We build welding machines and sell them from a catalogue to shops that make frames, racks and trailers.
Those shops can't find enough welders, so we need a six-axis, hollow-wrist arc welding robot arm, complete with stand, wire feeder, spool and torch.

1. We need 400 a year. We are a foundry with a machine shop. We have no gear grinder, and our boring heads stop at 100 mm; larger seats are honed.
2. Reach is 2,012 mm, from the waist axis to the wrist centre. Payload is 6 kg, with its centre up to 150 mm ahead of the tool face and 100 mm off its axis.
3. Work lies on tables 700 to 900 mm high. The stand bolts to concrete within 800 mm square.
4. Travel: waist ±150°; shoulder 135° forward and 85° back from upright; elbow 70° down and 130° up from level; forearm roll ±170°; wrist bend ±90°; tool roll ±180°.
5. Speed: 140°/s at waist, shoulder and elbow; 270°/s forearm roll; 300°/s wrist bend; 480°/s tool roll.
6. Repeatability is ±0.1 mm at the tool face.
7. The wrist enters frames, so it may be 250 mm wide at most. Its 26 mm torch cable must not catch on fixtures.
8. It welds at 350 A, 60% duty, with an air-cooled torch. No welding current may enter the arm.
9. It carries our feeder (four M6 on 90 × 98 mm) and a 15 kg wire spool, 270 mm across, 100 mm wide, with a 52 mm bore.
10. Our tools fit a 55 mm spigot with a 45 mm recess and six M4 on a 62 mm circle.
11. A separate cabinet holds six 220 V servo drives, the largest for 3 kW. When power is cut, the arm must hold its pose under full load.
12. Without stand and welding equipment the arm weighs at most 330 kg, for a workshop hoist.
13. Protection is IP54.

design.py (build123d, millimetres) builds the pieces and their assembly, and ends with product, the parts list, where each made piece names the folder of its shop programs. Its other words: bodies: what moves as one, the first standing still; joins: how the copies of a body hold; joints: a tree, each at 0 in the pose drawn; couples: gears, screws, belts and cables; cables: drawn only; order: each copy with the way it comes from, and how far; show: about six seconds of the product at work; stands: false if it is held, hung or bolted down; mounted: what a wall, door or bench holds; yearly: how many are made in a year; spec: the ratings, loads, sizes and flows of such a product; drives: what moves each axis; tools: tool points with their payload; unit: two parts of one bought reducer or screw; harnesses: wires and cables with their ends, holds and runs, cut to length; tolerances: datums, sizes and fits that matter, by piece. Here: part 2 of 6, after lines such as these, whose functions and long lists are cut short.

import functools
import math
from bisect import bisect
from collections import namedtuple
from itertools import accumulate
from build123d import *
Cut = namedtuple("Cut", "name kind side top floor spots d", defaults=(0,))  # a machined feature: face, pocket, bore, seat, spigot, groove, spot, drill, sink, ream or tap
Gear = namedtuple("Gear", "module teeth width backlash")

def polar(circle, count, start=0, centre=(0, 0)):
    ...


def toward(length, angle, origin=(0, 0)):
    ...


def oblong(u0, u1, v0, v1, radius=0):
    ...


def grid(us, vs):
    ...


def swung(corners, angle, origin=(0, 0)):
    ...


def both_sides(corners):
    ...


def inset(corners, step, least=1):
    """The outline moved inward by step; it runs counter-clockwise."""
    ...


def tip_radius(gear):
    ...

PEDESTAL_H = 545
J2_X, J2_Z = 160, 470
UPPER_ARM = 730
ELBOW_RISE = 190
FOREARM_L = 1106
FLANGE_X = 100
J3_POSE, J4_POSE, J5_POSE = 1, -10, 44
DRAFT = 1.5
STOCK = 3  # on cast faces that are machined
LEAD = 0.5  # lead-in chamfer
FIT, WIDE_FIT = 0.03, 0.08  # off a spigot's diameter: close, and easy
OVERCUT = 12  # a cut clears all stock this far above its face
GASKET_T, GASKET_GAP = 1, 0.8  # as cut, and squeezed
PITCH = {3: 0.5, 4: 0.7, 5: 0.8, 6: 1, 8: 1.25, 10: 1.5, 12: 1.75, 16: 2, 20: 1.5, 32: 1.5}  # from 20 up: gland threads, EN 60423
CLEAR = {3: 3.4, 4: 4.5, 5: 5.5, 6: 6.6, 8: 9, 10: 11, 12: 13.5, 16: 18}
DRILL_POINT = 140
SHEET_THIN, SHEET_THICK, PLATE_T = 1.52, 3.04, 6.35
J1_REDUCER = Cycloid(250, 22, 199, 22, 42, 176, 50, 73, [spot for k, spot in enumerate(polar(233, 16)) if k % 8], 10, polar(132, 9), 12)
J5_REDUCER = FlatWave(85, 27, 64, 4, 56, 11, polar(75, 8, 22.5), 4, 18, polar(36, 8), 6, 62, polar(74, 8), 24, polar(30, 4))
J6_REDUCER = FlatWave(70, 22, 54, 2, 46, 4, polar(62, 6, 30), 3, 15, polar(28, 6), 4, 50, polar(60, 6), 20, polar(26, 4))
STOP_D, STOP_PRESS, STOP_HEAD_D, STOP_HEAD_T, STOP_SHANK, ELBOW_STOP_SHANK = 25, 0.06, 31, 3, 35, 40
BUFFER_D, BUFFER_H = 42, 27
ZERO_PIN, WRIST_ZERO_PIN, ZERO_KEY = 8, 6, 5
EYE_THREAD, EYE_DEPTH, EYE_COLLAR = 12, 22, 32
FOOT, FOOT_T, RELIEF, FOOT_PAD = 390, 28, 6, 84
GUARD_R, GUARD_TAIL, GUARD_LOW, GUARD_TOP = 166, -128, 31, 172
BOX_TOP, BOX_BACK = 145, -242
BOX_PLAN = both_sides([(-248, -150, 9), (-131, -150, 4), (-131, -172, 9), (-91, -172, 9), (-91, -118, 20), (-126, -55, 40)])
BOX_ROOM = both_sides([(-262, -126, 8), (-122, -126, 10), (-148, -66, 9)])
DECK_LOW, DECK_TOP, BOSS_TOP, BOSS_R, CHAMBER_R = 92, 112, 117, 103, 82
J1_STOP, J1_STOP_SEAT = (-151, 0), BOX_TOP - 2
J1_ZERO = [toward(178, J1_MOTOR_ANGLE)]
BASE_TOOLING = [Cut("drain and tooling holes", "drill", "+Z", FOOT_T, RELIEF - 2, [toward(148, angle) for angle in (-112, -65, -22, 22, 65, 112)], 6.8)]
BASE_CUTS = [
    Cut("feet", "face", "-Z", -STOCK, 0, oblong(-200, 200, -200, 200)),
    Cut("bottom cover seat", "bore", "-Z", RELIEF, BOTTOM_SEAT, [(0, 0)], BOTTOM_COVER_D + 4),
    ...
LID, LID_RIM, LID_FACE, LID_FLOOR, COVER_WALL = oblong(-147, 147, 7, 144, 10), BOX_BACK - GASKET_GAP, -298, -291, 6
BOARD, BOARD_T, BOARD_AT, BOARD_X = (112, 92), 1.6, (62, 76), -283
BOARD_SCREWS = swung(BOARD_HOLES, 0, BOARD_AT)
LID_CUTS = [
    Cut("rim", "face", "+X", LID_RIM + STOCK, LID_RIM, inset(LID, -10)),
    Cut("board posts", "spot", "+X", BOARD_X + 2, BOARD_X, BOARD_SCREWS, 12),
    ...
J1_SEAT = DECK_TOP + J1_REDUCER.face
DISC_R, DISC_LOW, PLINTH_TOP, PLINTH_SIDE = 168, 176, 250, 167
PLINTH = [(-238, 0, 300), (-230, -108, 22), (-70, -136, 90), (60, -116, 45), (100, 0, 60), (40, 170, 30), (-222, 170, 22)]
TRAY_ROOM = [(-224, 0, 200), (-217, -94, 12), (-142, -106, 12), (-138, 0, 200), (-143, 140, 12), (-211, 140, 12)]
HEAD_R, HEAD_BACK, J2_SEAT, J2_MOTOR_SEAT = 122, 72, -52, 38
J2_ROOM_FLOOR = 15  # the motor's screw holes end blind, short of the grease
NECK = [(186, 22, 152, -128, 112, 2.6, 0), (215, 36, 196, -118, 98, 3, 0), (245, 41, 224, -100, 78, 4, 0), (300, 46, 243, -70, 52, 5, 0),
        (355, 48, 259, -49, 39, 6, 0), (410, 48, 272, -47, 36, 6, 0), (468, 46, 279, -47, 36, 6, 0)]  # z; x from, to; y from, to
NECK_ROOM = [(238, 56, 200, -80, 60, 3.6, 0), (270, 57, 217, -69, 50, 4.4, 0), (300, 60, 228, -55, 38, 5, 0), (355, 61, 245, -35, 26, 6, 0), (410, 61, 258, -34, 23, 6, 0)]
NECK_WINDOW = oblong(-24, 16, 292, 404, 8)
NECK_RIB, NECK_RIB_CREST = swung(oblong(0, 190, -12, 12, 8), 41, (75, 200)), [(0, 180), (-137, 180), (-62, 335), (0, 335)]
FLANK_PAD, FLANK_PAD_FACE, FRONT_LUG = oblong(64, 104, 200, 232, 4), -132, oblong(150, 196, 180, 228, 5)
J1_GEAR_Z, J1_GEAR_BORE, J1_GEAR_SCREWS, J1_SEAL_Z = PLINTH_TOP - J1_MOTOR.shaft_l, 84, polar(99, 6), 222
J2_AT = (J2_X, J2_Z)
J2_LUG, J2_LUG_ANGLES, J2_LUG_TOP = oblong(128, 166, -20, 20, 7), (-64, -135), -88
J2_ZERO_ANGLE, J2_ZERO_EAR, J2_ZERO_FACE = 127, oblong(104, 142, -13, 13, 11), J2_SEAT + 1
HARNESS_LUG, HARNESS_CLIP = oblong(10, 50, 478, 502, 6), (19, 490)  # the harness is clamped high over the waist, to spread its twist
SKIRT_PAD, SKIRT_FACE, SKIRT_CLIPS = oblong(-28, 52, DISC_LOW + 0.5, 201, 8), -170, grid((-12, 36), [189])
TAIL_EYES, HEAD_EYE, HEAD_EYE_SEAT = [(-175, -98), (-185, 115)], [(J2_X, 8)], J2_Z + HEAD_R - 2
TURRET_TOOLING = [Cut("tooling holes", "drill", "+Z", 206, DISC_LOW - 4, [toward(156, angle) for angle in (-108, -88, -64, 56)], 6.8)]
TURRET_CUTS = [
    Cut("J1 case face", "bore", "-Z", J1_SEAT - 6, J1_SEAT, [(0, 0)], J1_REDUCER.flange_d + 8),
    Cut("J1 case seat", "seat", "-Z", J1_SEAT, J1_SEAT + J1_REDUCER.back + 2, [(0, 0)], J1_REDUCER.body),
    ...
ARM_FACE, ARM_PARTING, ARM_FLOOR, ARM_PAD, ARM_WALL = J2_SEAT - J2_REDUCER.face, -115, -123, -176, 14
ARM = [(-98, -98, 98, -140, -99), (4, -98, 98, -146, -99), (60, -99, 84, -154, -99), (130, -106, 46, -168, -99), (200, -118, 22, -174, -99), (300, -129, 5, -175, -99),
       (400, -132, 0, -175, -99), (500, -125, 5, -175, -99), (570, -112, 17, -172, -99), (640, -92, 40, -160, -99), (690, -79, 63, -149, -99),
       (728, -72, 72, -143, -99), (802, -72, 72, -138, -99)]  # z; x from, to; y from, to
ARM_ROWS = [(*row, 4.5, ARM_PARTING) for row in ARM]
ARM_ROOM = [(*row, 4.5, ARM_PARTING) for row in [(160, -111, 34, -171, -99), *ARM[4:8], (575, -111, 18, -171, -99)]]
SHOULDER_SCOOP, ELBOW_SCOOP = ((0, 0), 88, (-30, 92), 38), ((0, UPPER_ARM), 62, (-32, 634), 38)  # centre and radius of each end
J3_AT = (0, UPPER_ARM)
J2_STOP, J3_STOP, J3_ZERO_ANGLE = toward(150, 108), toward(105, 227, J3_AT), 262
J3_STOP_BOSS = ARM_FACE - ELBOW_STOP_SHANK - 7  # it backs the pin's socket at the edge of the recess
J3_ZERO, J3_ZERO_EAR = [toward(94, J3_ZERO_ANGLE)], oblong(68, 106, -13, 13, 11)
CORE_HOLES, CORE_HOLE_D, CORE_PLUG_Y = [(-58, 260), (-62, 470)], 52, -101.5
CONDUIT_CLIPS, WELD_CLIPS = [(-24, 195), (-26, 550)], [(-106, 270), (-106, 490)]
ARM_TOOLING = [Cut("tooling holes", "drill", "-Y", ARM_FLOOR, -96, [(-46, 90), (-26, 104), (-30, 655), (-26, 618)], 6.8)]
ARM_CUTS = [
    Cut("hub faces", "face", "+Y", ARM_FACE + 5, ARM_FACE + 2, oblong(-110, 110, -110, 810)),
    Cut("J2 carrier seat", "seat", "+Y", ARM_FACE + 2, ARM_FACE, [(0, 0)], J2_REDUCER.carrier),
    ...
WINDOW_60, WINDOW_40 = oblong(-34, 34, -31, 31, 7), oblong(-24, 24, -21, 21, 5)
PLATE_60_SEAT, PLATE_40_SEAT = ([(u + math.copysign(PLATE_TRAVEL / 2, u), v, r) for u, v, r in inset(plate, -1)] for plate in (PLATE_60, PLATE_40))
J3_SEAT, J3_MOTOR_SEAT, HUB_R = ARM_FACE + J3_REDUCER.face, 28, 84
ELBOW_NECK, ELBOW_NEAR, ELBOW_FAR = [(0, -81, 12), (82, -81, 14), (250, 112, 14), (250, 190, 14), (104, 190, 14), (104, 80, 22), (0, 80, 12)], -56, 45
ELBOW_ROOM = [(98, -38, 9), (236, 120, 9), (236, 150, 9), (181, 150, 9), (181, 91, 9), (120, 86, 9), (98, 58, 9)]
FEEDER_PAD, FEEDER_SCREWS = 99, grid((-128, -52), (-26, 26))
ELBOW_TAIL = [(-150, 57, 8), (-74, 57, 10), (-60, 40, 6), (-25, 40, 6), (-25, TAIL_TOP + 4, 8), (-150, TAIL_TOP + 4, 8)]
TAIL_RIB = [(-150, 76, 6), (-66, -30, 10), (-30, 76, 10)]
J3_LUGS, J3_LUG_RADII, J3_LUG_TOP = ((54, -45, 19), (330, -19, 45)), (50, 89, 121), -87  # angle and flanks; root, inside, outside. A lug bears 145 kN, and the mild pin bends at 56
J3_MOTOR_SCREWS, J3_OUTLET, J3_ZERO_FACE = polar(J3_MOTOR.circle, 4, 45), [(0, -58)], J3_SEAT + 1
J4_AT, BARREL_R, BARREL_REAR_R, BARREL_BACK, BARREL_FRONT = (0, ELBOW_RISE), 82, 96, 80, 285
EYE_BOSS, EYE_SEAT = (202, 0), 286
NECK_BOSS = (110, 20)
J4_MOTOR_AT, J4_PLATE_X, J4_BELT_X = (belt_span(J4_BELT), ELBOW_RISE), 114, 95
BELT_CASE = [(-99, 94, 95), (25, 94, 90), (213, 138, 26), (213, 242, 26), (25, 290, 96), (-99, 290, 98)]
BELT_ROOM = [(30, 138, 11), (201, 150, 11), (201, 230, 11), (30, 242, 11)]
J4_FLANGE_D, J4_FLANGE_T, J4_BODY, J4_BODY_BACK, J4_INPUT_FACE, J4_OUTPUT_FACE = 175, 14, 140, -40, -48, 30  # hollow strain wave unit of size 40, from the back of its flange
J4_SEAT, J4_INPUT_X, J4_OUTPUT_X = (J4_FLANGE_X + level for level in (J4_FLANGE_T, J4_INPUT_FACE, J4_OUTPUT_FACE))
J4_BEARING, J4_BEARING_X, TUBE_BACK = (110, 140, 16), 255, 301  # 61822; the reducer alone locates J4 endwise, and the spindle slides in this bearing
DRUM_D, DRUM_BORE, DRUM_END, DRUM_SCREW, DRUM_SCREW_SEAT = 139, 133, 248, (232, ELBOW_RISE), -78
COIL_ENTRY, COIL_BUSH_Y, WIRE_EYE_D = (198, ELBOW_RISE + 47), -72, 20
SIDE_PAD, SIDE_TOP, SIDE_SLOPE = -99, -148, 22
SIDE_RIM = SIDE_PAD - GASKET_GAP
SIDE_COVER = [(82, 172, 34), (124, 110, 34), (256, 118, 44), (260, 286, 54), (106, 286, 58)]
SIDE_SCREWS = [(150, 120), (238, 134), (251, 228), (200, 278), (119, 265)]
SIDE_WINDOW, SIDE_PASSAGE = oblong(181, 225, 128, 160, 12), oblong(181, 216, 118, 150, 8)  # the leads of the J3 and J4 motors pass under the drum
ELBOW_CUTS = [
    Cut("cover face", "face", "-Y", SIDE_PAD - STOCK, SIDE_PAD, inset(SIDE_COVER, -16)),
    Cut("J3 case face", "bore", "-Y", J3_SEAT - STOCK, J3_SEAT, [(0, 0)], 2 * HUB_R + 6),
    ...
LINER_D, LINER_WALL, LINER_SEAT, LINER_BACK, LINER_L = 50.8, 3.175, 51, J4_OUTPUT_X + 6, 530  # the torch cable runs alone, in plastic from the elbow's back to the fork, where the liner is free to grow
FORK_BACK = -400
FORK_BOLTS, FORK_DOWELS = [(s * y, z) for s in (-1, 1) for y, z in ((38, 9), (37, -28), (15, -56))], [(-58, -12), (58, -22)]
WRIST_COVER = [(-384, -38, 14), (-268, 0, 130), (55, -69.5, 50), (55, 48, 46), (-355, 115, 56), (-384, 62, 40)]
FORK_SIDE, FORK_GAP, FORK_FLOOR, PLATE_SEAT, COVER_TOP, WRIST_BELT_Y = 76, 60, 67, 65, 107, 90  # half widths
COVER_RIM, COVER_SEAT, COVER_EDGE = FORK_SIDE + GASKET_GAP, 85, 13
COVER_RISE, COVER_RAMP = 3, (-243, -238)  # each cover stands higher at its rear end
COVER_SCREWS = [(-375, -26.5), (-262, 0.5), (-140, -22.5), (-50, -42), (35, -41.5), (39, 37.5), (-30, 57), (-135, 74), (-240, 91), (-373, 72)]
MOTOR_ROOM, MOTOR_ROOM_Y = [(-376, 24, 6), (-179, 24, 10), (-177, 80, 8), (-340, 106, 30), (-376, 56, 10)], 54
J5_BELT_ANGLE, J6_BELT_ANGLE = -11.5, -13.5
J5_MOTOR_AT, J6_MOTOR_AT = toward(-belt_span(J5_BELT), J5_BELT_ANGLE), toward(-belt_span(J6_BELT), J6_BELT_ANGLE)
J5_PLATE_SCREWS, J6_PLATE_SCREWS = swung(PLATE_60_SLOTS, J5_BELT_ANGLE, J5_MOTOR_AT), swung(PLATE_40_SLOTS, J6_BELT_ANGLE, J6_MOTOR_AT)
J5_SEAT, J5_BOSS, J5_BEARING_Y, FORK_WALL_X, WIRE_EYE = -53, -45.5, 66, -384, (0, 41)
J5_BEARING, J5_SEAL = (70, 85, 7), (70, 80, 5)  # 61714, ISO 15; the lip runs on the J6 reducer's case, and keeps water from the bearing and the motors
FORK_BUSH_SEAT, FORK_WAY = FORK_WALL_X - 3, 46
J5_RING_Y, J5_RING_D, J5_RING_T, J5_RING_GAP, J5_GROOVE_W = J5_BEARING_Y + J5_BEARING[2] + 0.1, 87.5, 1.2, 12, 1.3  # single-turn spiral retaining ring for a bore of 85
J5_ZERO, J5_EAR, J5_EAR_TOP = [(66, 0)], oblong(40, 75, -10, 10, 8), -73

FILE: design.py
FORK_CUTS = [
    *[cut for side, s in (("-Y", -1), ("+Y", 1)) for cut in (
        Cut("cover face", "face", side, s * (FORK_SIDE + STOCK), s * FORK_SIDE, oblong(-415, 65, -95, 120)),
        Cut("cover screws", "tap", side, s * FORK_SIDE, s * (FORK_SIDE - 8.5), COVER_SCREWS, 4))],
    Cut("J5 reducer room", "bore", "-Y", -FORK_SIDE, J5_SEAT, [(0, 0)], J5_REDUCER.body + 1),
    Cut("J5 plate seat", "pocket", "-Y", -FORK_FLOOR, -PLATE_SEAT, swung(PLATE_60_SEAT, J5_BELT_ANGLE, J5_MOTOR_AT)),
    Cut("J5 motor window", "pocket", "-Y", -PLATE_SEAT, 7 - MOTOR_ROOM_Y, swung(WINDOW_60, J5_BELT_ANGLE, J5_MOTOR_AT)),
    Cut("J5 plate screws", "tap", "-Y", -PLATE_SEAT, 2 - MOTOR_ROOM_Y, J5_PLATE_SCREWS, 4),
    Cut("J5 case screws", "tap", "-Y", J5_SEAT, J5_BOSS + 2, J5_REDUCER.case_holes, 4),
    Cut("J5 zero", "ream", "-Y", J5_EAR_TOP, 1 - FORK_GAP, J5_ZERO, WRIST_ZERO_PIN),
    Cut("J5 bearing seat", "seat", "+Y", FORK_SIDE, J5_BEARING_Y, [(0, 0)], J5_BEARING[1]),
    Cut("retaining ring groove", "groove", "+Y", J5_RING_Y + J5_GROOVE_W, J5_RING_Y, [(0, 0)], J5_RING_D),
    Cut("J5 seal seat", "seat", "+Y", J5_BEARING_Y, FORK_GAP - 2, [(0, 0)], J5_SEAL[1]),
    Cut("J5 reducer pilot", "seat", "+Y", J5_BOSS, J5_SEAT - 1, [(0, 0)], J5_REDUCER.pilot),
    Cut("J6 plate seat", "pocket", "+Y", FORK_FLOOR, PLATE_SEAT, swung(PLATE_40_SEAT, J6_BELT_ANGLE, J6_MOTOR_AT)),
    Cut("J6 motor window", "pocket", "+Y", PLATE_SEAT, MOTOR_ROOM_Y - 7, swung(WINDOW_40, J6_BELT_ANGLE, J6_MOTOR_AT)),
    Cut("J6 plug way", "pocket", "+Y", FORK_FLOOR, MOTOR_ROOM_Y - 7, swung(oblong(-60, -15, -9, 9, 5), J6_BELT_ANGLE, J6_MOTOR_AT)),
    Cut("J6 plate screws", "tap", "+Y", PLATE_SEAT, MOTOR_ROOM_Y - 2, J6_PLATE_SCREWS, 4),
    Cut("tube face", "face", "-X", FORK_BACK - 5, FORK_BACK, oblong(-90, 90, -95, 75)),
    Cut("torch cable way", "bore", "-X", FORK_BACK, FORK_WALL_X + 4, [(0, 0)], FORK_WAY),
    Cut("liner seat", "seat", "-X", FORK_BACK, FORK_BUSH_SEAT, [(0, 0)], LINER_SEAT),
    Cut("wire way", "drill", "-X", FORK_BACK, FORK_BACK + 26, [WIRE_EYE], WIRE_EYE_D),
    Cut("tube bolts", "drill", "-X", FORK_BACK, FORK_WALL_X + 4, FORK_BOLTS, CLEAR[8]),
    Cut("tube dowels", "ream", "-X", FORK_BACK, FORK_BACK + 9, FORK_DOWELS, 6.02),
    Cut("bolt seats", "pocket", "-Z", -84, 18, oblong(FORK_WALL_X, -358, -56, 56, 10))]
WRIST_COVER_CUTS = {s: [
    Cut("rim", "face", inner, s * (COVER_RIM - STOCK), s * COVER_RIM, inset(WRIST_COVER, -12)),
    Cut("screw seats", "spot", outer, s * (COVER_TOP + COVER_RISE), s * COVER_SEAT, COVER_SCREWS, 12),
    Cut("screws", "drill", outer, s * COVER_SEAT, s * (COVER_RIM - 1), COVER_SCREWS, CLEAR[4])] for s, inner, outer in ((-1, "+Y", "-Y"), (1, "-Y", "+Y"))}

# ---- Inputs of J5 and J6, from the back of the reducer's case: two sealed 61801 in a cover carry the shaft and its wave generator, and the pulley's belt runs over the outer one
INPUT_BEARING, INPUT_BEARINGS, INPUT_HUB, INPUT_COVER_T, CAM_FACE, CAM_FLANGE = (12, 21, 5), (-1.5, 7.5), 27, 3, -4.5, -2
INPUT_HUB_TOP = INPUT_BEARINGS[1] + INPUT_BEARING[2]
PULLEY_SEAT, PULLEY_WEB, PULLEY_BORE, PULLEY_FLATS, INPUT_SHOULDER = INPUT_HUB_TOP + 0.2, 5, 10, 8, 14.5
END_WASHER = (4.3, 12, 1)  # ISO 7093


def input_cover_profile(unit):
    seat, rib, (low, high) = INPUT_BEARING[1] / 2 - 0.005, INPUT_BEARING[1] / 2 - 1, INPUT_BEARINGS
    return [(seat, low, 0.3), ((unit.mouth - FIT) / 2, low, 0.3), ((unit.mouth - FIT) / 2, 0), (unit.body / 2 - 0.5, 0, 0.3), (unit.body / 2 - 0.5, INPUT_COVER_T, LEAD), (INPUT_HUB / 2, INPUT_COVER_T),
            (INPUT_HUB / 2, INPUT_HUB_TOP, LEAD), (seat, INPUT_HUB_TOP, 0.3), (seat, high), (rib, high), (rib, low + INPUT_BEARING[2]), (seat, low + INPUT_BEARING[2])]


def input_cover_cuts(unit):
    return [Cut("screws", "sink", "+Z", INPUT_COVER_T, -1, unit.cover_holes, CLEAR[3])]


def input_shaft_profile(unit):
    spigot, flange, journal, end = (unit.cam_bore - FIT) / 2, unit.cam_bore / 2 + 7.5, (INPUT_BEARING[0] - 0.02) / 2, PULLEY_SEAT + PULLEY_WEB - 0.3
    return [(0, CAM_FACE - 3), (spigot, CAM_FACE - 3, 0.3), (spigot, CAM_FACE), (flange, CAM_FACE, 0.3), (flange, CAM_FLANGE, 0.3), (INPUT_SHOULDER / 2, CAM_FLANGE), (INPUT_SHOULDER / 2, INPUT_BEARINGS[0]),
            (journal, INPUT_BEARINGS[0]), (journal, PULLEY_SEAT, 0.2), ((PULLEY_BORE - FIT) / 2, PULLEY_SEAT), ((PULLEY_BORE - FIT) / 2, end, 0.3), (0, end)]


def input_shaft_cuts(unit):
    end = input_shaft_profile(unit)[-1][1]
    return [*[Cut("flat", "pocket", "+Z", end, PULLEY_SEAT, swung(oblong((PULLEY_FLATS - 0.1) / 2, 14, -8, 8, 3.5), angle)) for angle in (0, 180)],
            Cut("end screw", "tap", "+Z", end, end - 10, [(0, 0)], 4), Cut("wave generator screws", "sink", "+Z", CAM_FLANGE, CAM_FACE - 1, unit.cam_holes, CLEAR[3])]


# ---- Wrist, from the wrist centre, x along the J6 axis
# Both J6 meshes are set to 0.02 of play, 4 arcmin in all: the spur pair by turning the eccentric axle at its slot, past the reducer's case, and locking it, then the bevel pair by the choice of its shim
J6_GEAR, J6_PINION = Gear(1, 50, 7.4, 0.01), Gear(1, 25, 8, 0.01)
BEVEL_PINION, BEVEL_GEAR = Gear(1.5, 28, 10, 0.01), Gear(1.5, 56, 10, 0.01)
BEVEL_BACK, SPUR_Y, BEVEL_SHIM = 43, 43.8, 0.5  # the drive gear runs clear of the bevel pinion's back
AXLE_X = J6_GEAR.module * (J6_GEAR.teeth + J6_PINION.teeth) / 2
RING_R, RING_BACK, RING_FRONT, J6_BEARING_X, BUSH_X = 63, 43, 83, 67, 51.5
CAP_SEAL_D, CAP_SEAL_X = 94, RING_FRONT - 1  # an O-ring round the bearing cap's spigot closes the gap under the cap
CHEEKS, CHEEK_GAP, J5_FACE, GEARBOX_FACE, GEARBOX_FLOOR = [(-41, -41, 40), (70, -41, 6), (70, 41, 6), (-41, 41, 40)], (-32, 27), -44, 52, 31.5
AXLE_NOTCH = 31  # the axle's set screw goes in from this edge
GEAR_COVER, GEAR_COVER_T = [(-39, -39, 38), (68, -39, 8), (68, 39, 8), (49, 39, 3), (44, AXLE_NOTCH, 4), (31, AXLE_NOTCH, 4), (26, 39, 3), (-39, 39, 38)], 6
GEAR_COVER_SCREWS, GEAR_COVER_DOWELS = [toward(33.5, angle) for angle in (60, 120, 180, 240, 300)] + [(54, -31), (54, 31)], [(36, 31), toward(34, 195)]
J5_OUTPUT_DOWEL, J5_OUTPUT_SCREWS, J5_SCREW_SEAT = J5_REDUCER.output_holes[:1], J5_REDUCER.output_holes[1:], -34  # the dowel has the place under the bevel pinion
J5_OUTPUT_FACE = J5_SEAT + J5_REDUCER.output_h
AXLE_D, AXLE_END_D, AXLE_THROW, AXLE_TOP, AXLE_SLOT, AXLE_SCREW_L = 8, 7, 0.1, GEARBOX_FACE + GEAR_COVER_T - 0.2, 1.3, 8
AXLE_SEAT = (AXLE_X, AXLE_THROW)
WRIST_PLUG, WRIST_PLUG_SEAT = (30, 39), 38
WRIST_CUTS = [
    Cut("gearbox face", "face", "+Y", GEARBOX_FACE + STOCK, GEARBOX_FACE, oblong(-50, 95, -50, 50)),
    Cut("gear room", "bore", "+Y", GEARBOX_FACE, 36, [(0, 0)], 56),
    Cut("bevel room", "bore", "+Y", GEARBOX_FACE, GEARBOX_FLOOR, [(AXLE_X, 0)], 47),
    Cut("sealing cap seat", "seat", "+Y", 36, CHEEK_GAP[1] - 2, [(0, 0)], 47),
    Cut("axle", "ream", "+Y", GEARBOX_FLOOR, CHEEK_GAP[1] - 1, [AXLE_SEAT], AXLE_END_D),
    Cut("cover dowels", "ream", "+Y", GEARBOX_FACE, GEARBOX_FACE - 6, GEAR_COVER_DOWELS, 3.98),
    Cut("cover screws", "tap", "+Y", GEARBOX_FACE, GEARBOX_FACE - 7, GEAR_COVER_SCREWS, 3),
    Cut("flat", "face", "-Y", -59, -56, oblong(45, 95, -40, 40)),
    Cut("J5 face", "bore", "-Y", J5_FACE - STOCK, J5_FACE, [(0, 0)], 100),
    Cut("J5 output seat", "seat", "-Y", J5_FACE, J5_OUTPUT_FACE, [(0, 0)], J5_REDUCER.output),
    Cut("J5 output screws", "drill", "-Y", J5_OUTPUT_FACE, CHEEK_GAP[0] + 1, J5_OUTPUT_SCREWS, CLEAR[6]),
    Cut("J5 output dowel", "ream", "-Y", J5_OUTPUT_FACE, J5_OUTPUT_FACE + 6.5, J5_OUTPUT_DOWEL, 6.02),
    Cut("J5 zero", "ream", "-Y", -56, -50, J5_ZERO, WRIST_ZERO_PIN),
    Cut("J5 screw seats", "spot", "+Y", CHEEK_GAP[0], J5_SCREW_SEAT, J5_OUTPUT_SCREWS, 10.6),
    *[cut for side, s in (("+Z", 1), ("-Z", -1)) for cut in (
        Cut("plug seat", "spot", side, s * (WRIST_PLUG_SEAT + STOCK), s * WRIST_PLUG_SEAT, [WRIST_PLUG], 16),
        Cut("grease port", "tap", side, s * WRIST_PLUG_SEAT, s * (WRIST_PLUG_SEAT - 18), [WRIST_PLUG], 8))],
    Cut("front face", "face", "+X", RING_FRONT + 5, RING_FRONT, oblong(-70, 70, -70, 70, 60)),
    Cut("O-ring recess", "bore", "+X", RING_FRONT, CAP_SEAL_X, [(0, 0)], CAP_SEAL_D),
    Cut("J6 bearing seat", "seat", "+X", CAP_SEAL_X, J6_BEARING_X, [(0, 0)], 90),
    Cut("bevel gear room", "bore", "+X", J6_BEARING_X, 55, [(0, 0)], 87),
    Cut("bevel gear floor", "bore", "+X", 55, BUSH_X, [(0, 0)], 78),
    Cut("guide bush seat", "seat", "+X", BUSH_X, RING_BACK - 1, [(0, 0)], 50),
    Cut("cap screws", "tap", "+X", RING_FRONT, RING_FRONT - 10, CAP_SCREWS := [toward(51.5, a + b) for a in (90, 270) for b in (-55, 0, 55)], 4)]
GEAR_COVER_CUTS = [
    Cut("reducer pilot", "seat", "+Z", GEAR_COVER_T, -0.5, [(0, 0)], J6_REDUCER.pilot),
    Cut("axle", "ream", "+Z", GEAR_COVER_T, -1, [(AXLE_X, -AXLE_THROW)], AXLE_END_D),
    Cut("dowels", "ream", "+Z", GEAR_COVER_T, -1, [(u, -v) for u, v in GEAR_COVER_DOWELS], 4.02),
    Cut("reducer screws", "tap", "+Z", GEAR_COVER_T, -1, J6_REDUCER.case_holes, 3),
    Cut("cover screws", "sink", "+Z", GEAR_COVER_T, -1, GEAR_COVER_SCREWS, CLEAR[3]),
    Cut("way to the set screw", "drill", "+Y", AXLE_NOTCH, 14, [(AXLE_X, GEAR_COVER_T / 2)], 3.2),
    Cut("axle set screw", "tap", "+Y", 14, 2, [(AXLE_X, GEAR_COVER_T / 2)], 3)]
SINK_D = 6.8  # ISO 10642 M3
J6_SEAT = GEARBOX_FACE + GEAR_COVER_T
J6_GEAR_L, J6_PINION_L, J6_PINION_SEAT = J6_SEAT - J6_REDUCER.output_h - SPUR_Y, 18.25, 20.04  # the pinion floats 0.25 between its washers, and the bevel's thrust holds it to the outer one
J6_GEAR_PILOT, NEEDLE_D, NEEDLE_SEAT, BEVEL_WEB = 16, 12.02, 12, 24  # the bevel pinion's press, 20 H6/s5, closes the needle seat by 0.015, to the middle of 12 N6
AXLE_STEPS = [(AXLE_END_D - 0.01, CHEEK_GAP[1], GEARBOX_FLOOR, -AXLE_THROW), (AXLE_D, GEARBOX_FLOOR, GEARBOX_FACE - 0.2, 0), (AXLE_END_D - 0.01, GEARBOX_FACE - 0.2, AXLE_TOP, -AXLE_THROW)]  # diameter, from, to, offset
AXLE_CUTS = [Cut("screwdriver slot", "pocket", "+Z", AXLE_TOP, AXLE_TOP - 1.2, oblong(-5, 5, -AXLE_SLOT / 2, AXLE_SLOT / 2, 0.45))]
J6_GEAR_BLANK = [(5, 0), (tip_radius(J6_GEAR), 0, 0.3), (tip_radius(J6_GEAR), J6_GEAR.width, 0.3), (20, J6_GEAR.width), (20, J6_GEAR_L, 0.3), ((J6_GEAR_PILOT - FIT) / 2, J6_GEAR_L),
                 ((J6_GEAR_PILOT - FIT) / 2, J6_GEAR_L + 2.5, LEAD), (5, J6_GEAR_L + 2.5)]
J6_PINION_BLANK = [(NEEDLE_SEAT / 2, 0, 0.3), (J6_PINION_SEAT / 2, 0, LEAD), (J6_PINION_SEAT / 2, J6_PINION_L - J6_PINION.width), (tip_radius(J6_PINION), J6_PINION_L - J6_PINION.width, 0.3),
                   (tip_radius(J6_PINION), J6_PINION_L, 0.3), (NEEDLE_SEAT / 2, J6_PINION_L, 0.3)]
J6_GEAR_CUTS = [Cut("screw seats", "spot", "-Z", 0, 4.5, J6_REDUCER.output_holes, 8), Cut("screws", "drill", "-Z", 4.5, J6_GEAR_L + 1, J6_REDUCER.output_holes, CLEAR[4])]
BUSH = [(20, RING_BACK), (25.03, RING_BACK, LEAD), (25.03, BUSH_X), (28.7, BUSH_X), (28.7, 58.1, LEAD), (22, 58.1, LEAD), (22, 49), (20, 49)]  # aluminium like the frame, so that its press holds warm and cold
BUSH_GROOVE = (27.7, 54.8, 2)  # radius, start, width
SWIVEL_KEY = oblong(-20.65, 20.65, -20.65, 20.65, 17.6)  # four flats in the bush keep the torch's swivel from turning
BUSH_CUTS = [Cut("flats for the swivel", "pocket", "-Z", RING_BACK, 50, SWIVEL_KEY)]
CAP_FRONT, FLANGE_FACE, FLANGE_PILOT, TOOL_SCREWS, BEVEL_SCREWS = 91, FLANGE_X - 3, 55, polar(62, 6, 30), polar(52, 8, 22.5)
TOOL_DOWEL, SENSOR_DOWEL = [toward(31, 14)], [toward(35, 195)]
CAP_GAP = 0.2  # the cap bears on the split outer ring alone
BEARING_CAP = [(40, J6_BEARING_X + 13), ((90 - WIDE_FIT) / 2, J6_BEARING_X + 13, LEAD), ((90 - WIDE_FIT) / 2, RING_FRONT + CAP_GAP), (57, RING_FRONT + CAP_GAP, LEAD), (57, CAP_FRONT, 1), (42.5, CAP_FRONT, LEAD), (42.5, CAP_FRONT - 8), (40, CAP_FRONT - 8)]
CAP_CUTS = [Cut("screws", "drill", "+Z", CAP_FRONT, RING_FRONT - 1, CAP_SCREWS, CLEAR[4]), Cut("J6 zero", "pocket", "+Z", CAP_FRONT, CAP_FRONT - 2.5, oblong(-60, -45, -ZERO_KEY / 2, ZERO_KEY / 2, 2.2))]
TOOL_FLANGE = [(22, J6_BEARING_X + 3.2, LEAD), (30, J6_BEARING_X + 3.2, LEAD), (30, J6_BEARING_X + 13), (35, J6_BEARING_X + 13), (35, FLANGE_FACE, LEAD), ((FLANGE_PILOT - FIT) / 2, FLANGE_FACE),
               ((FLANGE_PILOT - FIT) / 2, FLANGE_X, LEAD), (22.5, FLANGE_X, LEAD), (22.5, FLANGE_X - 5), (22, FLANGE_X - 5.5)]
FLANGE_CUTS = [Cut("tool screws", "tap", "+Z", FLANGE_FACE, FLANGE_FACE - 10, TOOL_SCREWS, 4), Cut("gear screws", "tap", "-Z", J6_BEARING_X + 3.2, J6_BEARING_X + 11.5, BEVEL_SCREWS, 3),
               Cut("tool dowel", "ream", "+Z", FLANGE_FACE, FLANGE_FACE - 6, TOOL_DOWEL, 3.98), Cut("J6 zero", "pocket", "+Z", FLANGE_FACE, FLANGE_FACE - 4, oblong(-40, -30, -ZERO_KEY / 2, ZERO_KEY / 2, 2.2))]
ADAPTER_FRONT, ADAPTER_BORE, ADAPTER_SEAT, SENSOR_D, SENSOR_SEAT, SENSOR_SCREWS, INSERT_L = 112, 44, FLANGE_FACE + 7, 80, 155, polar(68, 6), 8
# The adapter insulates the torch from the arm: the flange's screws lie sunk in it, and the sensor's screws end in blind inserts
ADAPTER = [(FLANGE_PILOT / 2, FLANGE_FACE, LEAD), (SENSOR_D / 2, FLANGE_FACE, LEAD), (SENSOR_D / 2, ADAPTER_FRONT, LEAD), (ADAPTER_BORE / 2, ADAPTER_FRONT, LEAD), (ADAPTER_BORE / 2, FLANGE_X + 0.5), (FLANGE_PILOT / 2, FLANGE_X + 0.5)]
ADAPTER_CUTS = [Cut("screw seats", "spot", "+Z", ADAPTER_FRONT, ADAPTER_SEAT, TOOL_SCREWS, 9.5), Cut("flange screws", "drill", "+Z", ADAPTER_SEAT, FLANGE_FACE - 1, TOOL_SCREWS, CLEAR[4]),
                Cut("inserts", "tap", "+Z", ADAPTER_FRONT, ADAPTER_FRONT - INSERT_L - 1.8, SENSOR_SCREWS, 6), Cut("sensor dowel", "ream", "+Z", ADAPTER_FRONT, ADAPTER_FRONT - 6, SENSOR_DOWEL, 3.97),
                Cut("tool dowel", "ream", "-Z", FLANGE_FACE, FLANGE_FACE + 4.5, TOOL_DOWEL, 4.02)]

# ---- Torch, along the J6 axis
SENSOR_FRONT, BODY_FRONT, NUT_FRONT, NECK_BEND_X, NECK_R, NECK_ANGLE, NECK_D, NECK_END, NOZZLE_L = 165, 232, 264, 330, 110, 22, 20, 8, 82
SENSOR_SOCKET, GAS_WAY = 125, 8  # the gas flows round the wire's liner, 4.5 across, from the feeder to the tip
SWIVEL_D, SWIVEL_GRIP, SWIVEL_END, TORCH_CABLE_D = 34, 92, 150, 26  # the torch turns on a swivel for current, gas and signal, so that J6 does not twist its cable
NECK_TURN = -60  # the swan neck is clocked in its nut

# ---- Wire feeder and its bracket, from the J3 axis
SHELF_X, SHELF_Y, INSULATOR_T = (-282, -34), (-54, 104), 12
SHELF_CHEEK = [(-282, 66, 6), (-152, -2, 10), (-104, -2, 10), (-92, 62, 20), (-34, 82, 4)]
FEEDER_Z, FEEDER_FEET = FEEDER_PAD + SHEET_THICK + INSULATOR_T, grid((-262, -172), (-22, 76))
INSULATOR, FEEDER_BUSH_D, FEEDER_BUSH_T = oblong(-280, -38, -42, 96, 8), 9, 4
WIDE_WASHER = (6.4, 18, 1.6)  # ISO 7093
FEEDER_PORTS = {"current": ("screw", (60, 150)), "gas": ("fitting", (38, 184)), "control": ("M17", (76, 196))}  # a clamp terminal, a hose fitting and a socket on its back
FEED_ROLLS, ROLL_D, OUTLET_SCREW, PIN_SCREW = (-242, -182), 36, (-114, 168), (-114, ELBOW_RISE)
OUTLET_FACE, PIN_D, PIN_END, PIN_SOCKET, SENSOR_PLUG = -104, 16, -138, -20, (-42, (0, ELBOW_RISE + 30))  # the torch cable's power pin, and the socket of its collision wires
FEED_PINION, WINDOW_SCREW = (sum(FEED_ROLLS) / 2, ELBOW_RISE - 28), (sum(FEED_ROLLS) / 2, ELBOW_RISE + 28)
FEEDER_BACK, FEEDER_FRONT, FEEDER_TOP, FEEDER_INLET, FEEDER_OUTLET, SHELF_CLIP = -298, -64, 318, -308, 20, (-272, 78)

# ---- Where each link stands
FLOOR = Location()
BASE = TURRET = Pos(0, 0, PEDESTAL_H)
SHOULDER = TURRET * Pos(J2_X, 0, J2_Z)
ELBOW = SHOULDER * Pos(0, 0, UPPER_ARM) * Rot(0, J3_POSE, 0)
FOREARM = ELBOW * Pos(0, 0, ELBOW_RISE) * Rot(J4_POSE, 0, 0)
FORK_END = FOREARM * Pos(FOREARM_L, 0, 0)
WRIST = FORK_END * Rot(0, J5_POSE, 0)


# ======== Sketches and features that many pieces share

def cover_facet(edge, along, depth):
    """The plane of one sloping wall of the elbow's side cover, at a share of its length and a depth from the rim."""
    (u0, v0, _), (u1, v1, _) = SIDE_COVER[edge - 1], SIDE_COVER[edge]
    run = Vector(u1 - u0, 0, v1 - v0)
    out, slope = Vector(run.Z, 0, -run.X).normalized(), math.radians(SIDE_SLOPE)
    origin = Vector(u0, SIDE_RIM - depth, v0) + run * along - out * (depth + STOCK) * math.tan(slope)
    return Plane(origin, run.normalized(), out * math.cos(slope) - Vector(0, math.sin(slope), 0))


SIDES = {"+X": (Plane((0, 0, 0), (0, 1, 0), (1, 0, 0)), 1, 1), "-X": (Plane((0, 0, 0), (0, 1, 0), (-1, 0, 0)), -1, -1),
         "+Y": (Plane((0, 0, 0), (1, 0, 0), (0, 1, 0)), -1, 1), "-Y": (Plane((0, 0, 0), (1, 0, 0), (0, -1, 0)), 1, -1),
         "+Z": (Plane((0, 0, 0), (1, 0, 0), (0, 0, 1)), 1, 1), "-Z": (Plane((0, 0, 0), (1, 0, 0), (0, 0, -1)), -1, -1),
         "conduit": (cover_facet(1, 0.48, 23), 1, 1), "gland": (cover_facet(0, 0.62, 22), 1, 1)}  # plane, sense of v, sense of the level


def at(side, level, spot=(0, 0)):
    """A place on a side, with z pointing out of it."""
    plane, across, outward = SIDES[side]
    return plane.location * Pos(spot[0], across * spot[1], outward * level)


def outline(corners):
    with BuildSketch() as sketch:
        area = sum(a[0] * b[1] - b[0] * a[1] for a, b in zip(corners, corners[1:] + corners[:1]))
        Polygon(*[c[:2] for c in corners[::1 if area > 0 else -1]], align=None)
        for c in corners:
            if len(c) > 2 and c[2]:
                fillet(sketch.vertices().sort_by_distance((c[0], c[1], 0))[0], c[2])
    return sketch.sketch


def prism(corners, side, start, end, taper=0, edge=0):
    """An outline raised toward a side from one level to another, with draft, and with its far edge rounded."""
    with BuildPart() as block:
        extrude(outline([(c[0], SIDES[side][1] * c[1], *c[2:]) for c in corners]), amount=abs(end - start), taper=taper)
        if edge:
            fillet(block.faces().sort_by(Axis.Z)[-1].edges(), edge)
    return at(side, start) * block.part


def slab(corners, near, far, edge=0, axis="Y", parting=0):
    """An outline drawn both ways from a casting's parting."""
    return prism(corners, "-" + axis, parting, near, DRAFT, edge) + prism(corners, "+" + axis, parting, far, DRAFT, edge)


def chamfered(profile):
    points = []
    for a, b, c in zip(profile[-1:] + profile, profile, profile[1:] + profile[:1]):
        points += [tuple(b[k] + (p[k] - b[k]) * b[2] / math.dist(p[:2], b[:2]) for k in (0, 1)) for p in (a, c)] if len(b) > 2 else [b]
    return points


def turned(profile, place=Location(), radii=False):
    """A profile revolved about z; the corners' figures are chamfers, or radii."""
    with BuildPart() as piece:
        revolve(Plane.XZ * outline(profile if radii else chamfered(profile)), Axis.Z)
    return piece.part if place == Location() else place * piece.part


def ring(bore, outer, low, high, edge=0):
    return turned([(r / 2, z, edge) if edge and r else (r / 2, z) for r, z in ((bore, low), (outer, low), (outer, high), (bore, high))])


def washer(bore, outer, thickness):
    return ring(bore, outer, 0, thickness)


def boss(side, start, end, spot, d, taper=2):
    """A round cast boss, d across at its end."""
    height = abs(end - start)
    return at(side, start, spot) * Solid.make_cone(d / 2 + height * math.tan(math.radians(taper)), d / 2, height)


def pilot_hole(cut):
    """Diameter and full depth of the hole that is drilled for a cut."""
    depth = abs(cut.top - cut.floor)
    if cut.kind == "tap":
        return round(cut.d - PITCH[cut.d] + 0.01, 1), depth + 2 * PITCH[cut.d]
    return (round(cut.d - 0.2, 1), depth + 1) if cut.kind == "ream" else (cut.d, depth)


def cutters(cut):
    """What a cut takes away."""
    depth, r = abs(cut.top - cut.floor), cut.d / 2
    if cut.kind in ("face", "pocket"):
        return [prism(cut.spots, cut.side, cut.floor, cut.top + SIDES[cut.side][2] * OVERCUT)]
    if cut.kind in ("bore", "spot"):
        profile = [(0, -depth), (r, -depth), (r, OVERCUT), (0, OVERCUT)]
    elif cut.kind == "groove":
        profile = [(0, -depth), (r, -depth), (r, 0), (0, 0)]
    elif cut.kind == "seat":
        profile = [(0, -depth), (r, -depth), (r, -LEAD), (r + LEAD, 0), (r + LEAD, LEAD), (0, LEAD)]
    elif cut.kind == "spigot":
        profile = [(r, -depth), (2 * r, -depth), (2 * r, LEAD), (r - 2 * LEAD, LEAD), (r, -LEAD)]
    else:
        drill, deep = pilot_hole(cut)
        profile = [(0, -deep - (drill <= 25) * drill / 2 / math.tan(math.radians(DRILL_POINT / 2))), (drill / 2, -deep)]
        profile += [(drill / 2, -depth), (r, -depth)] if cut.kind in ("tap", "ream") else []
        profile += [(r, r - SINK_D / 2), (SINK_D / 2 + LEAD, LEAD), (0, LEAD)] if cut.kind == "sink" else [(r, LEAD), (0, LEAD)]
    tool = turned(profile)
    return [at(cut.side, cut.top, spot) * tool for spot in cut.spots]


def machine(cuts):
    """Takes a list of machined features out of the part that is being built."""
    for kinds in (("face", "pocket"), ("bore", "spot", "spigot"), ("seat",), ("groove", "drill", "sink", "ream", "tap")):
        if tools := [tool for cut in cuts if cut.kind in kinds for tool in cutters(cut)]:
            add(tools, mode=Mode.SUBTRACT)


def holes(spots, d, low, high):
    """Plain upright holes in the part that is being built."""
    with Locations(*[(u, v, (low + high) / 2) for u, v in spots]):
        Cylinder(d / 2, high - low, mode=Mode.SUBTRACT)


def flat_piece(corners, thickness, *patterns):
    """A plate with patterns of (spots, diameter)."""
    with BuildPart() as plate:
        extrude(outline(corners), amount=thickness)
        for spots, d in patterns:
            holes(spots, d, 0, thickness)
    return plate.part


def gasket(corners, band, screws, screw):
    with BuildPart() as sheet:
        with BuildSketch():
            add(outline(corners))
            add(outline(inset(corners, band)), mode=Mode.SUBTRACT)
            with Locations(*screws):
                Circle(2 * screw)
            add(outline(corners), mode=Mode.INTERSECT)
            with Locations(*screws):
                Circle(screw / 2, mode=Mode.SUBTRACT)
        extrude(amount=GASKET_T)
    return sheet.part


def flank(gear, teeth, steps=5):
    """Radius and half angle along an involute flank of 20 degrees, from root to tip."""
    pitch_r, pressure = gear.module * teeth / 2, math.radians(20)
    base, root, tip = pitch_r * math.cos(pressure), pitch_r - 1.25 * gear.module, pitch_r + gear.module
    half = (math.pi * gear.module / 2 - gear.backlash) / (2 * pitch_r) + math.tan(pressure) - pressure
    radii = [root + (tip - root) * k / steps for k in range(steps + 1)]
    return [(r, half - math.tan(a := math.acos(min(base / r, 1))) + a) for r in radii]


def tooth_gaps(gear, low):
    """What the hob takes out of a spur gear's blank; a tooth lies on +x."""
    side = [toward(r, 180 / gear.teeth - math.degrees(half)) for r, half in flank(gear, gear.teeth)]
    other = [(u, -v) for u, v in side]
    with BuildPart() as gap:
        with BuildSketch(Plane.XY.offset(low)):
            with BuildLine():
                Spline(*side)
                Polyline(side[-1], (side[-1][0] + 1, side[-1][1]), (other[-1][0] + 1, other[-1][1]), other[-1])
                Spline(*other)
                Line(other[0], side[0])
            make_face()
        extrude(amount=gear.width, dir=(0, 0, 1))
    return [Rot(0, 0, (k + 0.5) * 360 / gear.teeth) * gap.part for k in range(gear.teeth)]


def bevel_teeth(gear, mate):
    """Straight bevel teeth about z, with the cones' apex at the origin, and the root cone's toe and heel."""
    cone, pitch_r, height = math.atan2(gear.teeth, mate.teeth), gear.module * gear.teeth / 2, gear.module * mate.teeth / 2
    toe, virtual = 1 - gear.width / math.hypot(pitch_r, height), pitch_r / math.cos(cone)
    side = [(r * math.cos(half) - virtual, r * math.sin(half)) for r, half in flank(gear, gear.teeth / math.cos(cone), 3)]
    side[0] = (side[0][0] - 0.3, side[0][1])
    heel = [Vector(pitch_r + h * math.cos(cone), w, height - h * math.sin(cone)) for h, w in both_sides(side)]
    tooth = Solid.make_loft([Wire.make_polygon([p * share for p in heel]) for share in (toe + 0.002, 0.998)], ruled=True)
    root = (pitch_r - 1.25 * gear.module * math.cos(cone), height + 1.25 * gear.module * math.sin(cone))
    return [Rot(0, 0, k * 360 / gear.teeth) * tooth for k in range(gear.teeth)], (root[0] * toe, root[1] * toe), root


# ======== Sculpted bodies

def section(x, y0, y1, z0, z1, n, mid, slope, side):
    """The outline across X at x: y0 to y1 wide at height mid, z0 to z1 high. n: 2 an ellipse, 3 full, 6 nearly square; (above, below) if they differ. Both halves lean in from mid by slope, the draft."""
    y, half, edges = (y0 + y1) / 2, (y1 - y0) / 2, []
    for high, power in zip((z1 - mid, z0 - mid), n if isinstance(n, tuple) else (n, n)):
        if abs(high) < 1e-6:
            edges.append(Edge.make_line((x, y1, mid), (x, y0, mid)))
            continue
        lean = min(slope * abs(high), 0.6 * half)
        turns = [k * math.pi / 400 for k in range(401)]
        rise = [abs(math.sin(t)) ** (2 / power) if 0 < k < 400 else 0 for k, t in enumerate(turns)]
        fine = [Vector(x, y + (half - lean * r) * math.copysign(abs(math.cos(t)) ** (2 / power), math.cos(t)), mid + high * r) for t, r in zip(turns, rise)]
        run = [0, *accumulate((b - a).length for a, b in zip(fine, fine[1:]))]
        spots = [(bisect(run, s := run[-1] * k / 12) - 1, s) for k in range(1, 12)]
        points = [fine[0], *(fine[i] + (fine[i + 1] - fine[i]) * ((s - run[i]) / (run[i + 1] - run[i])) for i, s in spots), fine[-1]]
        ways = [Vector(0, -lean, way * high).normalized() * (run[-1] / 12) for way in (1, -1)]
        edges.append(Edge.make_spline(points, ways, parameters=list(range(13)), scale=False))
    return Wire([edges[side < 0], Edge.make_line((x, y0, mid), (x, y1, mid))] if side else edges)

def rounded(s, depth, how):
    """Rows that close the end s over depth: a "dome", a barrel about "y" or "z" (which narrows at its tip, for draft), or "flat" with an edge of that radius."""
    x, y0, y1, z0, z1, n, mid = s
    y, out = (y0 + y1) / 2, []
    for f in (0.12, 0.2, 0.3, 0.4, 0.5, 0.6, 0.7, 0.8, 0.87, 0.93, 0.97, 0.99, 1):
        fy, fz = {"dome": (f, f), "y": (1, f), "z": (f, 1 - (1 - f) ** 4 * 1.3), "flat": (1, 1)}[how]
        edge = abs(depth) * (1 - f) * (how == "flat")
        out.append((x + depth * (1 - math.sqrt(1 - f * f)), y + (y0 - y) * fy + edge, y + (y1 - y) * fy - edge, mid + (z0 - mid) * fz + edge, mid + (z1 - mid) * fz - edge, n, mid))
    return out


def even(rows):
    """Rows at even steps, on curves that pass through the given ones and never overshoot them: a loft through uneven sections bulges."""
    flat = [(*r[:5], *(r[5] if isinstance(r[5], tuple) else (r[5], r[5])), r[6]) for r in rows]
    steps = [math.hypot(b[0] - a[0], max(abs(v - u) for u, v in zip(a[1:5], b[1:5]))) for a, b in zip(flat, flat[1:])]
    rates = [[(v - u) / h for u, v in zip(a, b)] for a, b, h in zip(flat, flat[1:], steps)]
    slopes = [rates[0], *([2 * p * q / (p + q) if p * q > 0 else 0 for p, q in zip(a, b)] for a, b in zip(rates, rates[1:])), rates[-1]]
    out, count = [], min(max(round(sum(steps) / 15), 20), 40)
    for i in range(count):
        s, k = i * sum(steps) / (count - 1), 0
        while k < len(steps) - 1 and s > steps[k]:
            s, k = s - steps[k], k + 1
        t, h = s / steps[k], steps[k]
        r = [(1 + 2 * t) * (1 - t) ** 2 * a + t * (1 - t) ** 2 * h * p + t * t * (3 - 2 * t) * b + t * t * (t - 1) * h * q for a, b, p, q in zip(flat[k], flat[k + 1], slopes[k], slopes[k + 1])]
        out.append((*r[:5], (r[5], r[6]), r[7]))
    return out


def laid(rows, wall, start, end, past):
    rows = [(*r[:5], r[5] if len(r) > 5 else 2.5, r[6] if len(r) > 6 else (r[3] + r[4]) / 2) for r in rows]
    if wall:
        slope = lambda k, i: (rows[min(k + 1, len(rows) - 1)][i] - rows[max(k - 1, 0)][i]) / (rows[min(k + 1, len(rows) - 1)][0] - rows[max(k - 1, 0)][0])
        rows = [(r[0], *(r[i] + wall * math.hypot(1, slope(k, i)) * (1 if i % 2 else -1) for i in range(1, 5)), *r[5:]) for k, r in enumerate(rows)]
    for way, how in ((1, start), (-1, end)):
        first, rest = (rows[0], rows[1:]) if way > 0 else (rows[-1], rows[-2::-1])
        first = (first[0] + way * (wall if how else -past * bool(wall)), *first[1:])
        rows = ((rounded(first, way * max(how[0] - wall, 1), how[1]) if how else [first]) + rest)[::way]
    return even(rows)


def body(rows, wall=0.0, start=None, end=None, side=0, past=1.0, draft=1.5, at=Plane.XY):
    """A smooth solid along X through rows (x, y0, y1, z0, z1, n, mid); n and mid may be left off; mid = z0 (a flat bottom) is for solid bodies with square or dome ends only.
    start, end: (depth, "dome", "y", "z" or "flat") closes that end inside the first or last x, round or with an edge radius, and the next row lies further in than depth; None cuts it square and leaves it open.
    With wall: the room inside, which runs past an open end. side: 1 or -1 gives only what lies above or below mid; a room then reaches 1 past it, so that a half shell is the one less the other. at: where X, Y and Z lie."""
    rows = [(*r[:6], r[6] - side * bool(wall)) for r in laid(rows, wall, start, end, past)]
    near = [(rows[max(k - 1, 0)], rows[min(k + 1, len(rows) - 1)]) for k in range(len(rows))]
    steep = [min(math.hypot(1, max(abs(b[1] - a[1]), abs(b[2] - a[2])) / (b[0] - a[0])), 4) for a, b in near]
    return Solid.make_loft([at * section(*r, math.tan(math.radians(draft)) * s, side) for r, s in zip(rows, steep)])


# ======== Castings: the skin as the pattern forms it, the cores, and then the machining

@functools.cache
def base_skin():
    half, pad = FOOT / 2, FOOT / 2 - FOOT_PAD
    with BuildPart() as skin:
        add(prism(oblong(-half, half, -half, half, 20), "+Z", RELIEF, FOOT_T, 2, 4))
        add([prism(swung(oblong(pad, half, pad, half, 20), 90 * k), "-Z", RELIEF, -STOCK, 2) for k in range(4)])
        add(turned([(0, RELIEF), (BOSS_R + 22, RELIEF), (BOSS_R + 22, FOOT_T - 1), (BOSS_R + 3, FOOT_T + 1, 10), (BOSS_R, BOSS_TOP + STOCK), (0, BOSS_TOP + STOCK)], radii=True))
        add(prism(BOX_PLAN, "+Z", RELIEF, BOX_TOP, DRAFT, 4))
        add(prism(oblong(-150, -60, -47, 47, 12), "+Z", RELIEF, 98, DRAFT, 8))  # cable tunnel
        add(turned([(160, BOX_TOP - 6), (169, BOX_TOP - 6), (168, GUARD_TOP), (161, GUARD_TOP)]) & prism(oblong(-200, -108, -170, 170), "+Z", RELIEF, GUARD_TOP + 1, DRAFT))  # collar
        add(boss("-Z", GUARD_TOP + 1, BOX_TOP, J1_STOP, BUFFER_D + 18), mode=Mode.SUBTRACT)
        add(boss("+Z", BOX_TOP - 6, GUARD_TOP, J1_ZERO[0], 24))
    return skin.part


@functools.cache
def base_core():
    with BuildPart() as core:
        add(turned([(0, -45), (CHAMBER_R - 2, -45), (CHAMBER_R, RELIEF), (CHAMBER_R - 2, DECK_LOW - STOCK, 4), (30, DECK_LOW - STOCK), (28, 160), (0, 160)], radii=True))
        add(slab(BOX_ROOM, 20, 131, 6, "Z", 75))
        add(boss("-Z", BOX_TOP, 100, J1_STOP, 2 * STOP_D, 5), mode=Mode.SUBTRACT)
        add(slab(oblong(-165, -50, -33, 33, 8), 33, 82, 6, "Z", 75))
    return core.part


def make_base():
    with BuildPart() as base:
        add(base_skin())
        add(base_core(), mode=Mode.SUBTRACT)
        machine(BASE_TOOLING + BASE_CUTS)
    return base.part


@functools.cache
def lid_skin():
    return prism(LID, "-X", LID_RIM + STOCK, LID_FACE - 2, DRAFT, 7)


@functools.cache
def lid_core():
    rim = LID_RIM + STOCK
    with BuildPart() as core:
        add(prism(inset(LID, COVER_WALL, 7), "-X", rim, LID_FLOOR, 2, 4))
        add([boss("+X", LID_FLOOR, rim, spot, 18, 3) for spot in LID_SCREWS] + [boss("+X", LID_FLOOR, BOARD_X + 2, spot, 8, 5) for spot in BOARD_SCREWS], mode=Mode.SUBTRACT)
    return core.part


def make_connector_lid():
    with BuildPart() as lid:
        add(lid_skin())
        add(lid_core(), mode=Mode.SUBTRACT)
        machine(LID_CUTS)
    return lid.part


UPRIGHT = Plane((0, 0, 0), (0, 0, 1), (0, 1, 0))  # rows run along z, and the mould opens along y


@functools.cache
def turret_skin():
    with BuildPart() as deck:
        add(turned([(0, DISC_LOW - 5), (DISC_R, DISC_LOW - 5), (DISC_R, 194, 6), (120, 212), (0, 222)], radii=True))
        add(prism(PLINTH, "+Z", DISC_LOW - 5, PLINTH_TOP + 9, edge=18))
        add(slab(oblong(-300, 300, DISC_LOW, PLINTH_TOP + 7), -200, 200), mode=Mode.INTERSECT)
    with BuildPart() as skin:
        add(deck.part)
        add(ring(0, J1_REDUCER.flange_d + 6, J1_SEAT - 10, 190) & slab(oblong(-300, 300, J1_SEAT - 6, 200), -200, 200))
        add(body(NECK, at=UPRIGHT))
        add(turned([(0, -HEAD_BACK), (HEAD_R - 1, -HEAD_BACK, 8), (HEAD_R + 1, 0), (HEAD_R - 0.5, STOCK - J2_SEAT, 5), (0, STOCK - J2_SEAT)], at("-Y", 0, J2_AT) * Rot(0, 0, 90), radii=True))
        add(prism(NECK_RIB, "-Y", 0, -140, DRAFT) & prism(NECK_RIB_CREST, "+X", 0, 300))
        add([prism(swung(J2_LUG, angle, J2_AT), "-Y", 0, J2_LUG_TOP, DRAFT, 3) for angle in J2_LUG_ANGLES])
        add(prism(swung(J2_ZERO_EAR, J2_ZERO_ANGLE, J2_AT), "-Y", 0, J2_ZERO_FACE, DRAFT))
        add(slab(HARNESS_LUG, -STOCK, 18))
        add(prism(FLANK_PAD, "-Y", 0, FLANK_PAD_FACE, DRAFT))
        add(slab(FRONT_LUG, -18, 18, 3))
        add(prism(SKIRT_PAD, "-Y", 0, SKIRT_FACE - STOCK, DRAFT))
    return skin.part


@functools.cache
def turret_cores():
    gear_room = turned([(0, 112), (90, 118), (96, J1_SEAT - 8), (96, J1_SEAT + 21), (86, J1_SEAT + 21), (85, J1_SEAL_Z - 4, 3), (32, J1_SEAL_Z - 4), (30, 288), (0, 291)], radii=True)
    head_room = turned([(0, -110), (89, -110), (91, -J2_MOTOR_SEAT - 4, 3), (50, -J2_MOTOR_SEAT - 4), (51, -J2_ROOM_FLOOR), (81, -J2_ROOM_FLOOR, 3), (82, 16), (90, 16), (87, 95), (0, 95)], at("-Y", 0, J2_AT), radii=True)
    tray = prism(TRAY_ROOM, "+Z", 130, PLINTH_TOP - 18, edge=8) & slab(oblong(-300, 0, 140, 300), -200, 200)
    tray -= [boss("-Z", PLINTH_TOP, PLINTH_TOP - EYE_DEPTH - 10, spot, EYE_COLLAR, 5) for spot in TAIL_EYES]
    with BuildPart() as neck:
        add(body(NECK_ROOM, start=(9, "flat"), at=UPRIGHT))
        add(slab(oblong(215, 315, NECK_WINDOW[0][1], NECK_WINDOW[2][1], 10), NECK_WINDOW[0][0], NECK_WINDOW[1][0], 7))
        add(at("-Y", -100, J2_AT) * ring(0, 2 * HEAD_R - 8, -200, 0), mode=Mode.SUBTRACT)
    return [gear_room, head_room, tray, neck.part]


def make_turret():
    with BuildPart() as turret:
        add(turret_skin())
        add(turret_cores(), mode=Mode.SUBTRACT)
        machine(TURRET_TOOLING + TURRET_CUTS)
    return turret.part


def scoop(hub, hub_r, end, end_r):
    """The drop-shaped recess in which a hub's bolts lie."""
    heading = math.degrees(math.atan2(end[1] - hub[1], end[0] - hub[0]))
    spread = math.degrees(math.acos((hub_r - end_r) / math.dist(hub, end)))
    with BuildPart() as recess:
        with BuildSketch():
            with BuildLine():
                wide = ThreePointArc(*[toward(hub_r, -heading + a, (hub[0], -hub[1])) for a in (spread, 180, -spread)])
                narrow = ThreePointArc(*[toward(end_r, -heading + a, (end[0], -end[1])) for a in (-spread, 0, spread)])
                Line(wide @ 1, narrow @ 0)
                Line(narrow @ 1, wide @ 0)
            make_face()
        extrude(amount=ARM_FLOOR - ARM_PAD, taper=4)
        fillet(recess.faces().sort_by(Axis.Z)[-1].edges(), 7)
    return at("+Y", ARM_PAD) * recess.part


@functools.cache
def arm_skin():
    with BuildPart() as skin:
        add(body(ARM_ROWS, start=(-ARM[0][0], "z"), end=(ARM[-1][0] - UPPER_ARM, "z"), at=UPRIGHT))
        add([boss("+Y", ARM_PARTING, ARM_FACE + 5, spot, d, 5) for spot, d in (((0, 0), 172), (J3_AT, 124), (J2_STOP, BUFFER_D), (J3_STOP, BUFFER_D))])
        add([prism(oblong(u - 40, u + 11, v - 14, v + 14, 8), "-Y", -140, ARM_PAD - STOCK, 4) for u, v in CONDUIT_CLIPS])
        add([prism(oblong(u - 12, u + 30, v - 14, v + 14, 8), "-Y", -135, ARM_PAD - STOCK, 4) for u, v in WELD_CLIPS])
        add([scoop(*SHOULDER_SCOOP), scoop(*ELBOW_SCOOP)], mode=Mode.SUBTRACT)
        add(boss("-Y", ARM_PARTING, J3_STOP_BOSS, toward(4, 0, J3_STOP), 36, 3))
    return skin.part


@functools.cache
def arm_core():
    with BuildPart() as core:
        add(body([(*row[:6], -135) for row in ARM_ROOM], ARM_WALL, start=(26, "flat"), end=(26, "flat"), at=UPRIGHT))
        add([boss("+Y", -130, -60, spot, CORE_HOLE_D - 10) for spot in CORE_HOLES])
    return core.part


def make_upper_arm():
    with BuildPart() as arm:
        add(arm_skin())
        add(arm_core(), mode=Mode.SUBTRACT)
        machine(ARM_TOOLING + ARM_CUTS)
    return arm.part


def belt_case_draft():
    return slab(oblong(BARREL_BACK - 8, J4_PLATE_X + 15, 60, 320), -110, 225)


@functools.cache
def elbow_skin():
    with BuildPart() as barrel:
        add(turned([(0, 108), (BARREL_REAR_R, 108), (BARREL_REAR_R, 172, 20), (BARREL_R, 200, 20), (BARREL_R, 300), (0, 300)], at("+X", 0, J4_AT), radii=True))
        add(slab(oblong(0, BARREL_FRONT + 5, 60, 320), -110, 110), mode=Mode.INTERSECT)
    with BuildPart() as skin:
        add(barrel.part)
        add(prism(BELT_CASE, "+X", 60, 140) & belt_case_draft())
        add(slab(ELBOW_NECK, ELBOW_NEAR, ELBOW_FAR, 9))
        add(turned([(0, -J3_MOTOR_SEAT - 8), (HUB_R, -J3_MOTOR_SEAT - 8, 6), (HUB_R + 1, 0), (HUB_R - 0.7, STOCK - J3_SEAT, 4), (0, STOCK - J3_SEAT)], at("-Y", 0), radii=True))
        add(slab(ELBOW_TAIL, -42, 42, 5))
        add(slab(TAIL_RIB, -10, 10, 4))
        add(prism(inset(SIDE_COVER, -2), "-Y", 0, SIDE_PAD - STOCK, DRAFT))
        add(prism(inset(SIDE_COVER, -2), "+Y", 0, 22, 30))
        add(boss("+Z", EYE_SEAT - 10, EYE_SEAT + STOCK, EYE_BOSS, 22))
        add(boss("-Y", ELBOW_NEAR + 2, ELBOW_NEAR - 3, NECK_BOSS, 28, 20))
        add(prism(swung(J3_ZERO_EAR, J3_ZERO_ANGLE), "-Y", 0, J3_ZERO_FACE, DRAFT))
        root, inside, outside = J3_LUG_RADII
        add([slab(swung(oblong(root, outside, *flanks, 7), angle), -52, 14) for angle, *flanks in J3_LUGS])
        add([prism(swung(oblong(inside, outside, *flanks, 7), angle), "-Y", 0, J3_LUG_TOP, DRAFT, 3) for angle, *flanks in J3_LUGS])
    return skin.part


@functools.cache
def elbow_cores():
    hub = turned([(0, -80), (42, -80), (44, -4), (61, -4, 3), (62, 20), (60, 100), (0, 100)], at("-Y", 0), radii=True)
    with BuildPart() as barrel:
        wide, narrow = J4_FLANGE_D / 2 + 1 - STOCK, DRUM_D / 2 - STOCK
        add(turned([(0, 34), (74, 38), (78, 70), (wide, BARREL_BACK + STOCK), (wide, J4_SEAT - STOCK), (narrow, J4_SEAT - STOCK), (narrow, DRUM_END - STOCK), (DRUM_BORE / 2 - STOCK, DRUM_END - STOCK),
                    (DRUM_BORE / 2 - STOCK, J4_BEARING_X + STOCK), (narrow, J4_BEARING_X + STOCK), (narrow, 325), (0, 329)], at("+X", 0, J4_AT), radii=True))
        add(slab(ELBOW_ROOM, ELBOW_NEAR + 11, ELBOW_FAR - 12, 6))
        add(prism(inset(BELT_ROOM, STOCK), "+X", 60, J4_PLATE_X - STOCK) & belt_case_draft())
        add(prism(SIDE_WINDOW, "-Y", -20, SIDE_PAD - 36, DRAFT))
        add(prism(SIDE_PASSAGE, "-Y", -20, -66, DRAFT, 5))
    return [hub, barrel.part]


def make_elbow_housing():
    with BuildPart() as elbow:
        add(elbow_skin())
        add(elbow_cores(), mode=Mode.SUBTRACT)
        machine(ELBOW_CUTS)
    return elbow.part


@functools.cache
def side_cover_skin():
    return prism(SIDE_COVER, "-Y", SIDE_RIM + STOCK, SIDE_TOP, SIDE_SLOPE, 12)


@functools.cache
def side_cover_core():
    rim = SIDE_RIM + STOCK
    with BuildPart() as core:
        add(prism(inset(SIDE_COVER, 9), "-Y", rim, SIDE_TOP + 5, SIDE_SLOPE, 5))
        add([boss("+Y", SIDE_TOP, rim, spot, 16, 3) for spot in SIDE_SCREWS], mode=Mode.SUBTRACT)
    return core.part
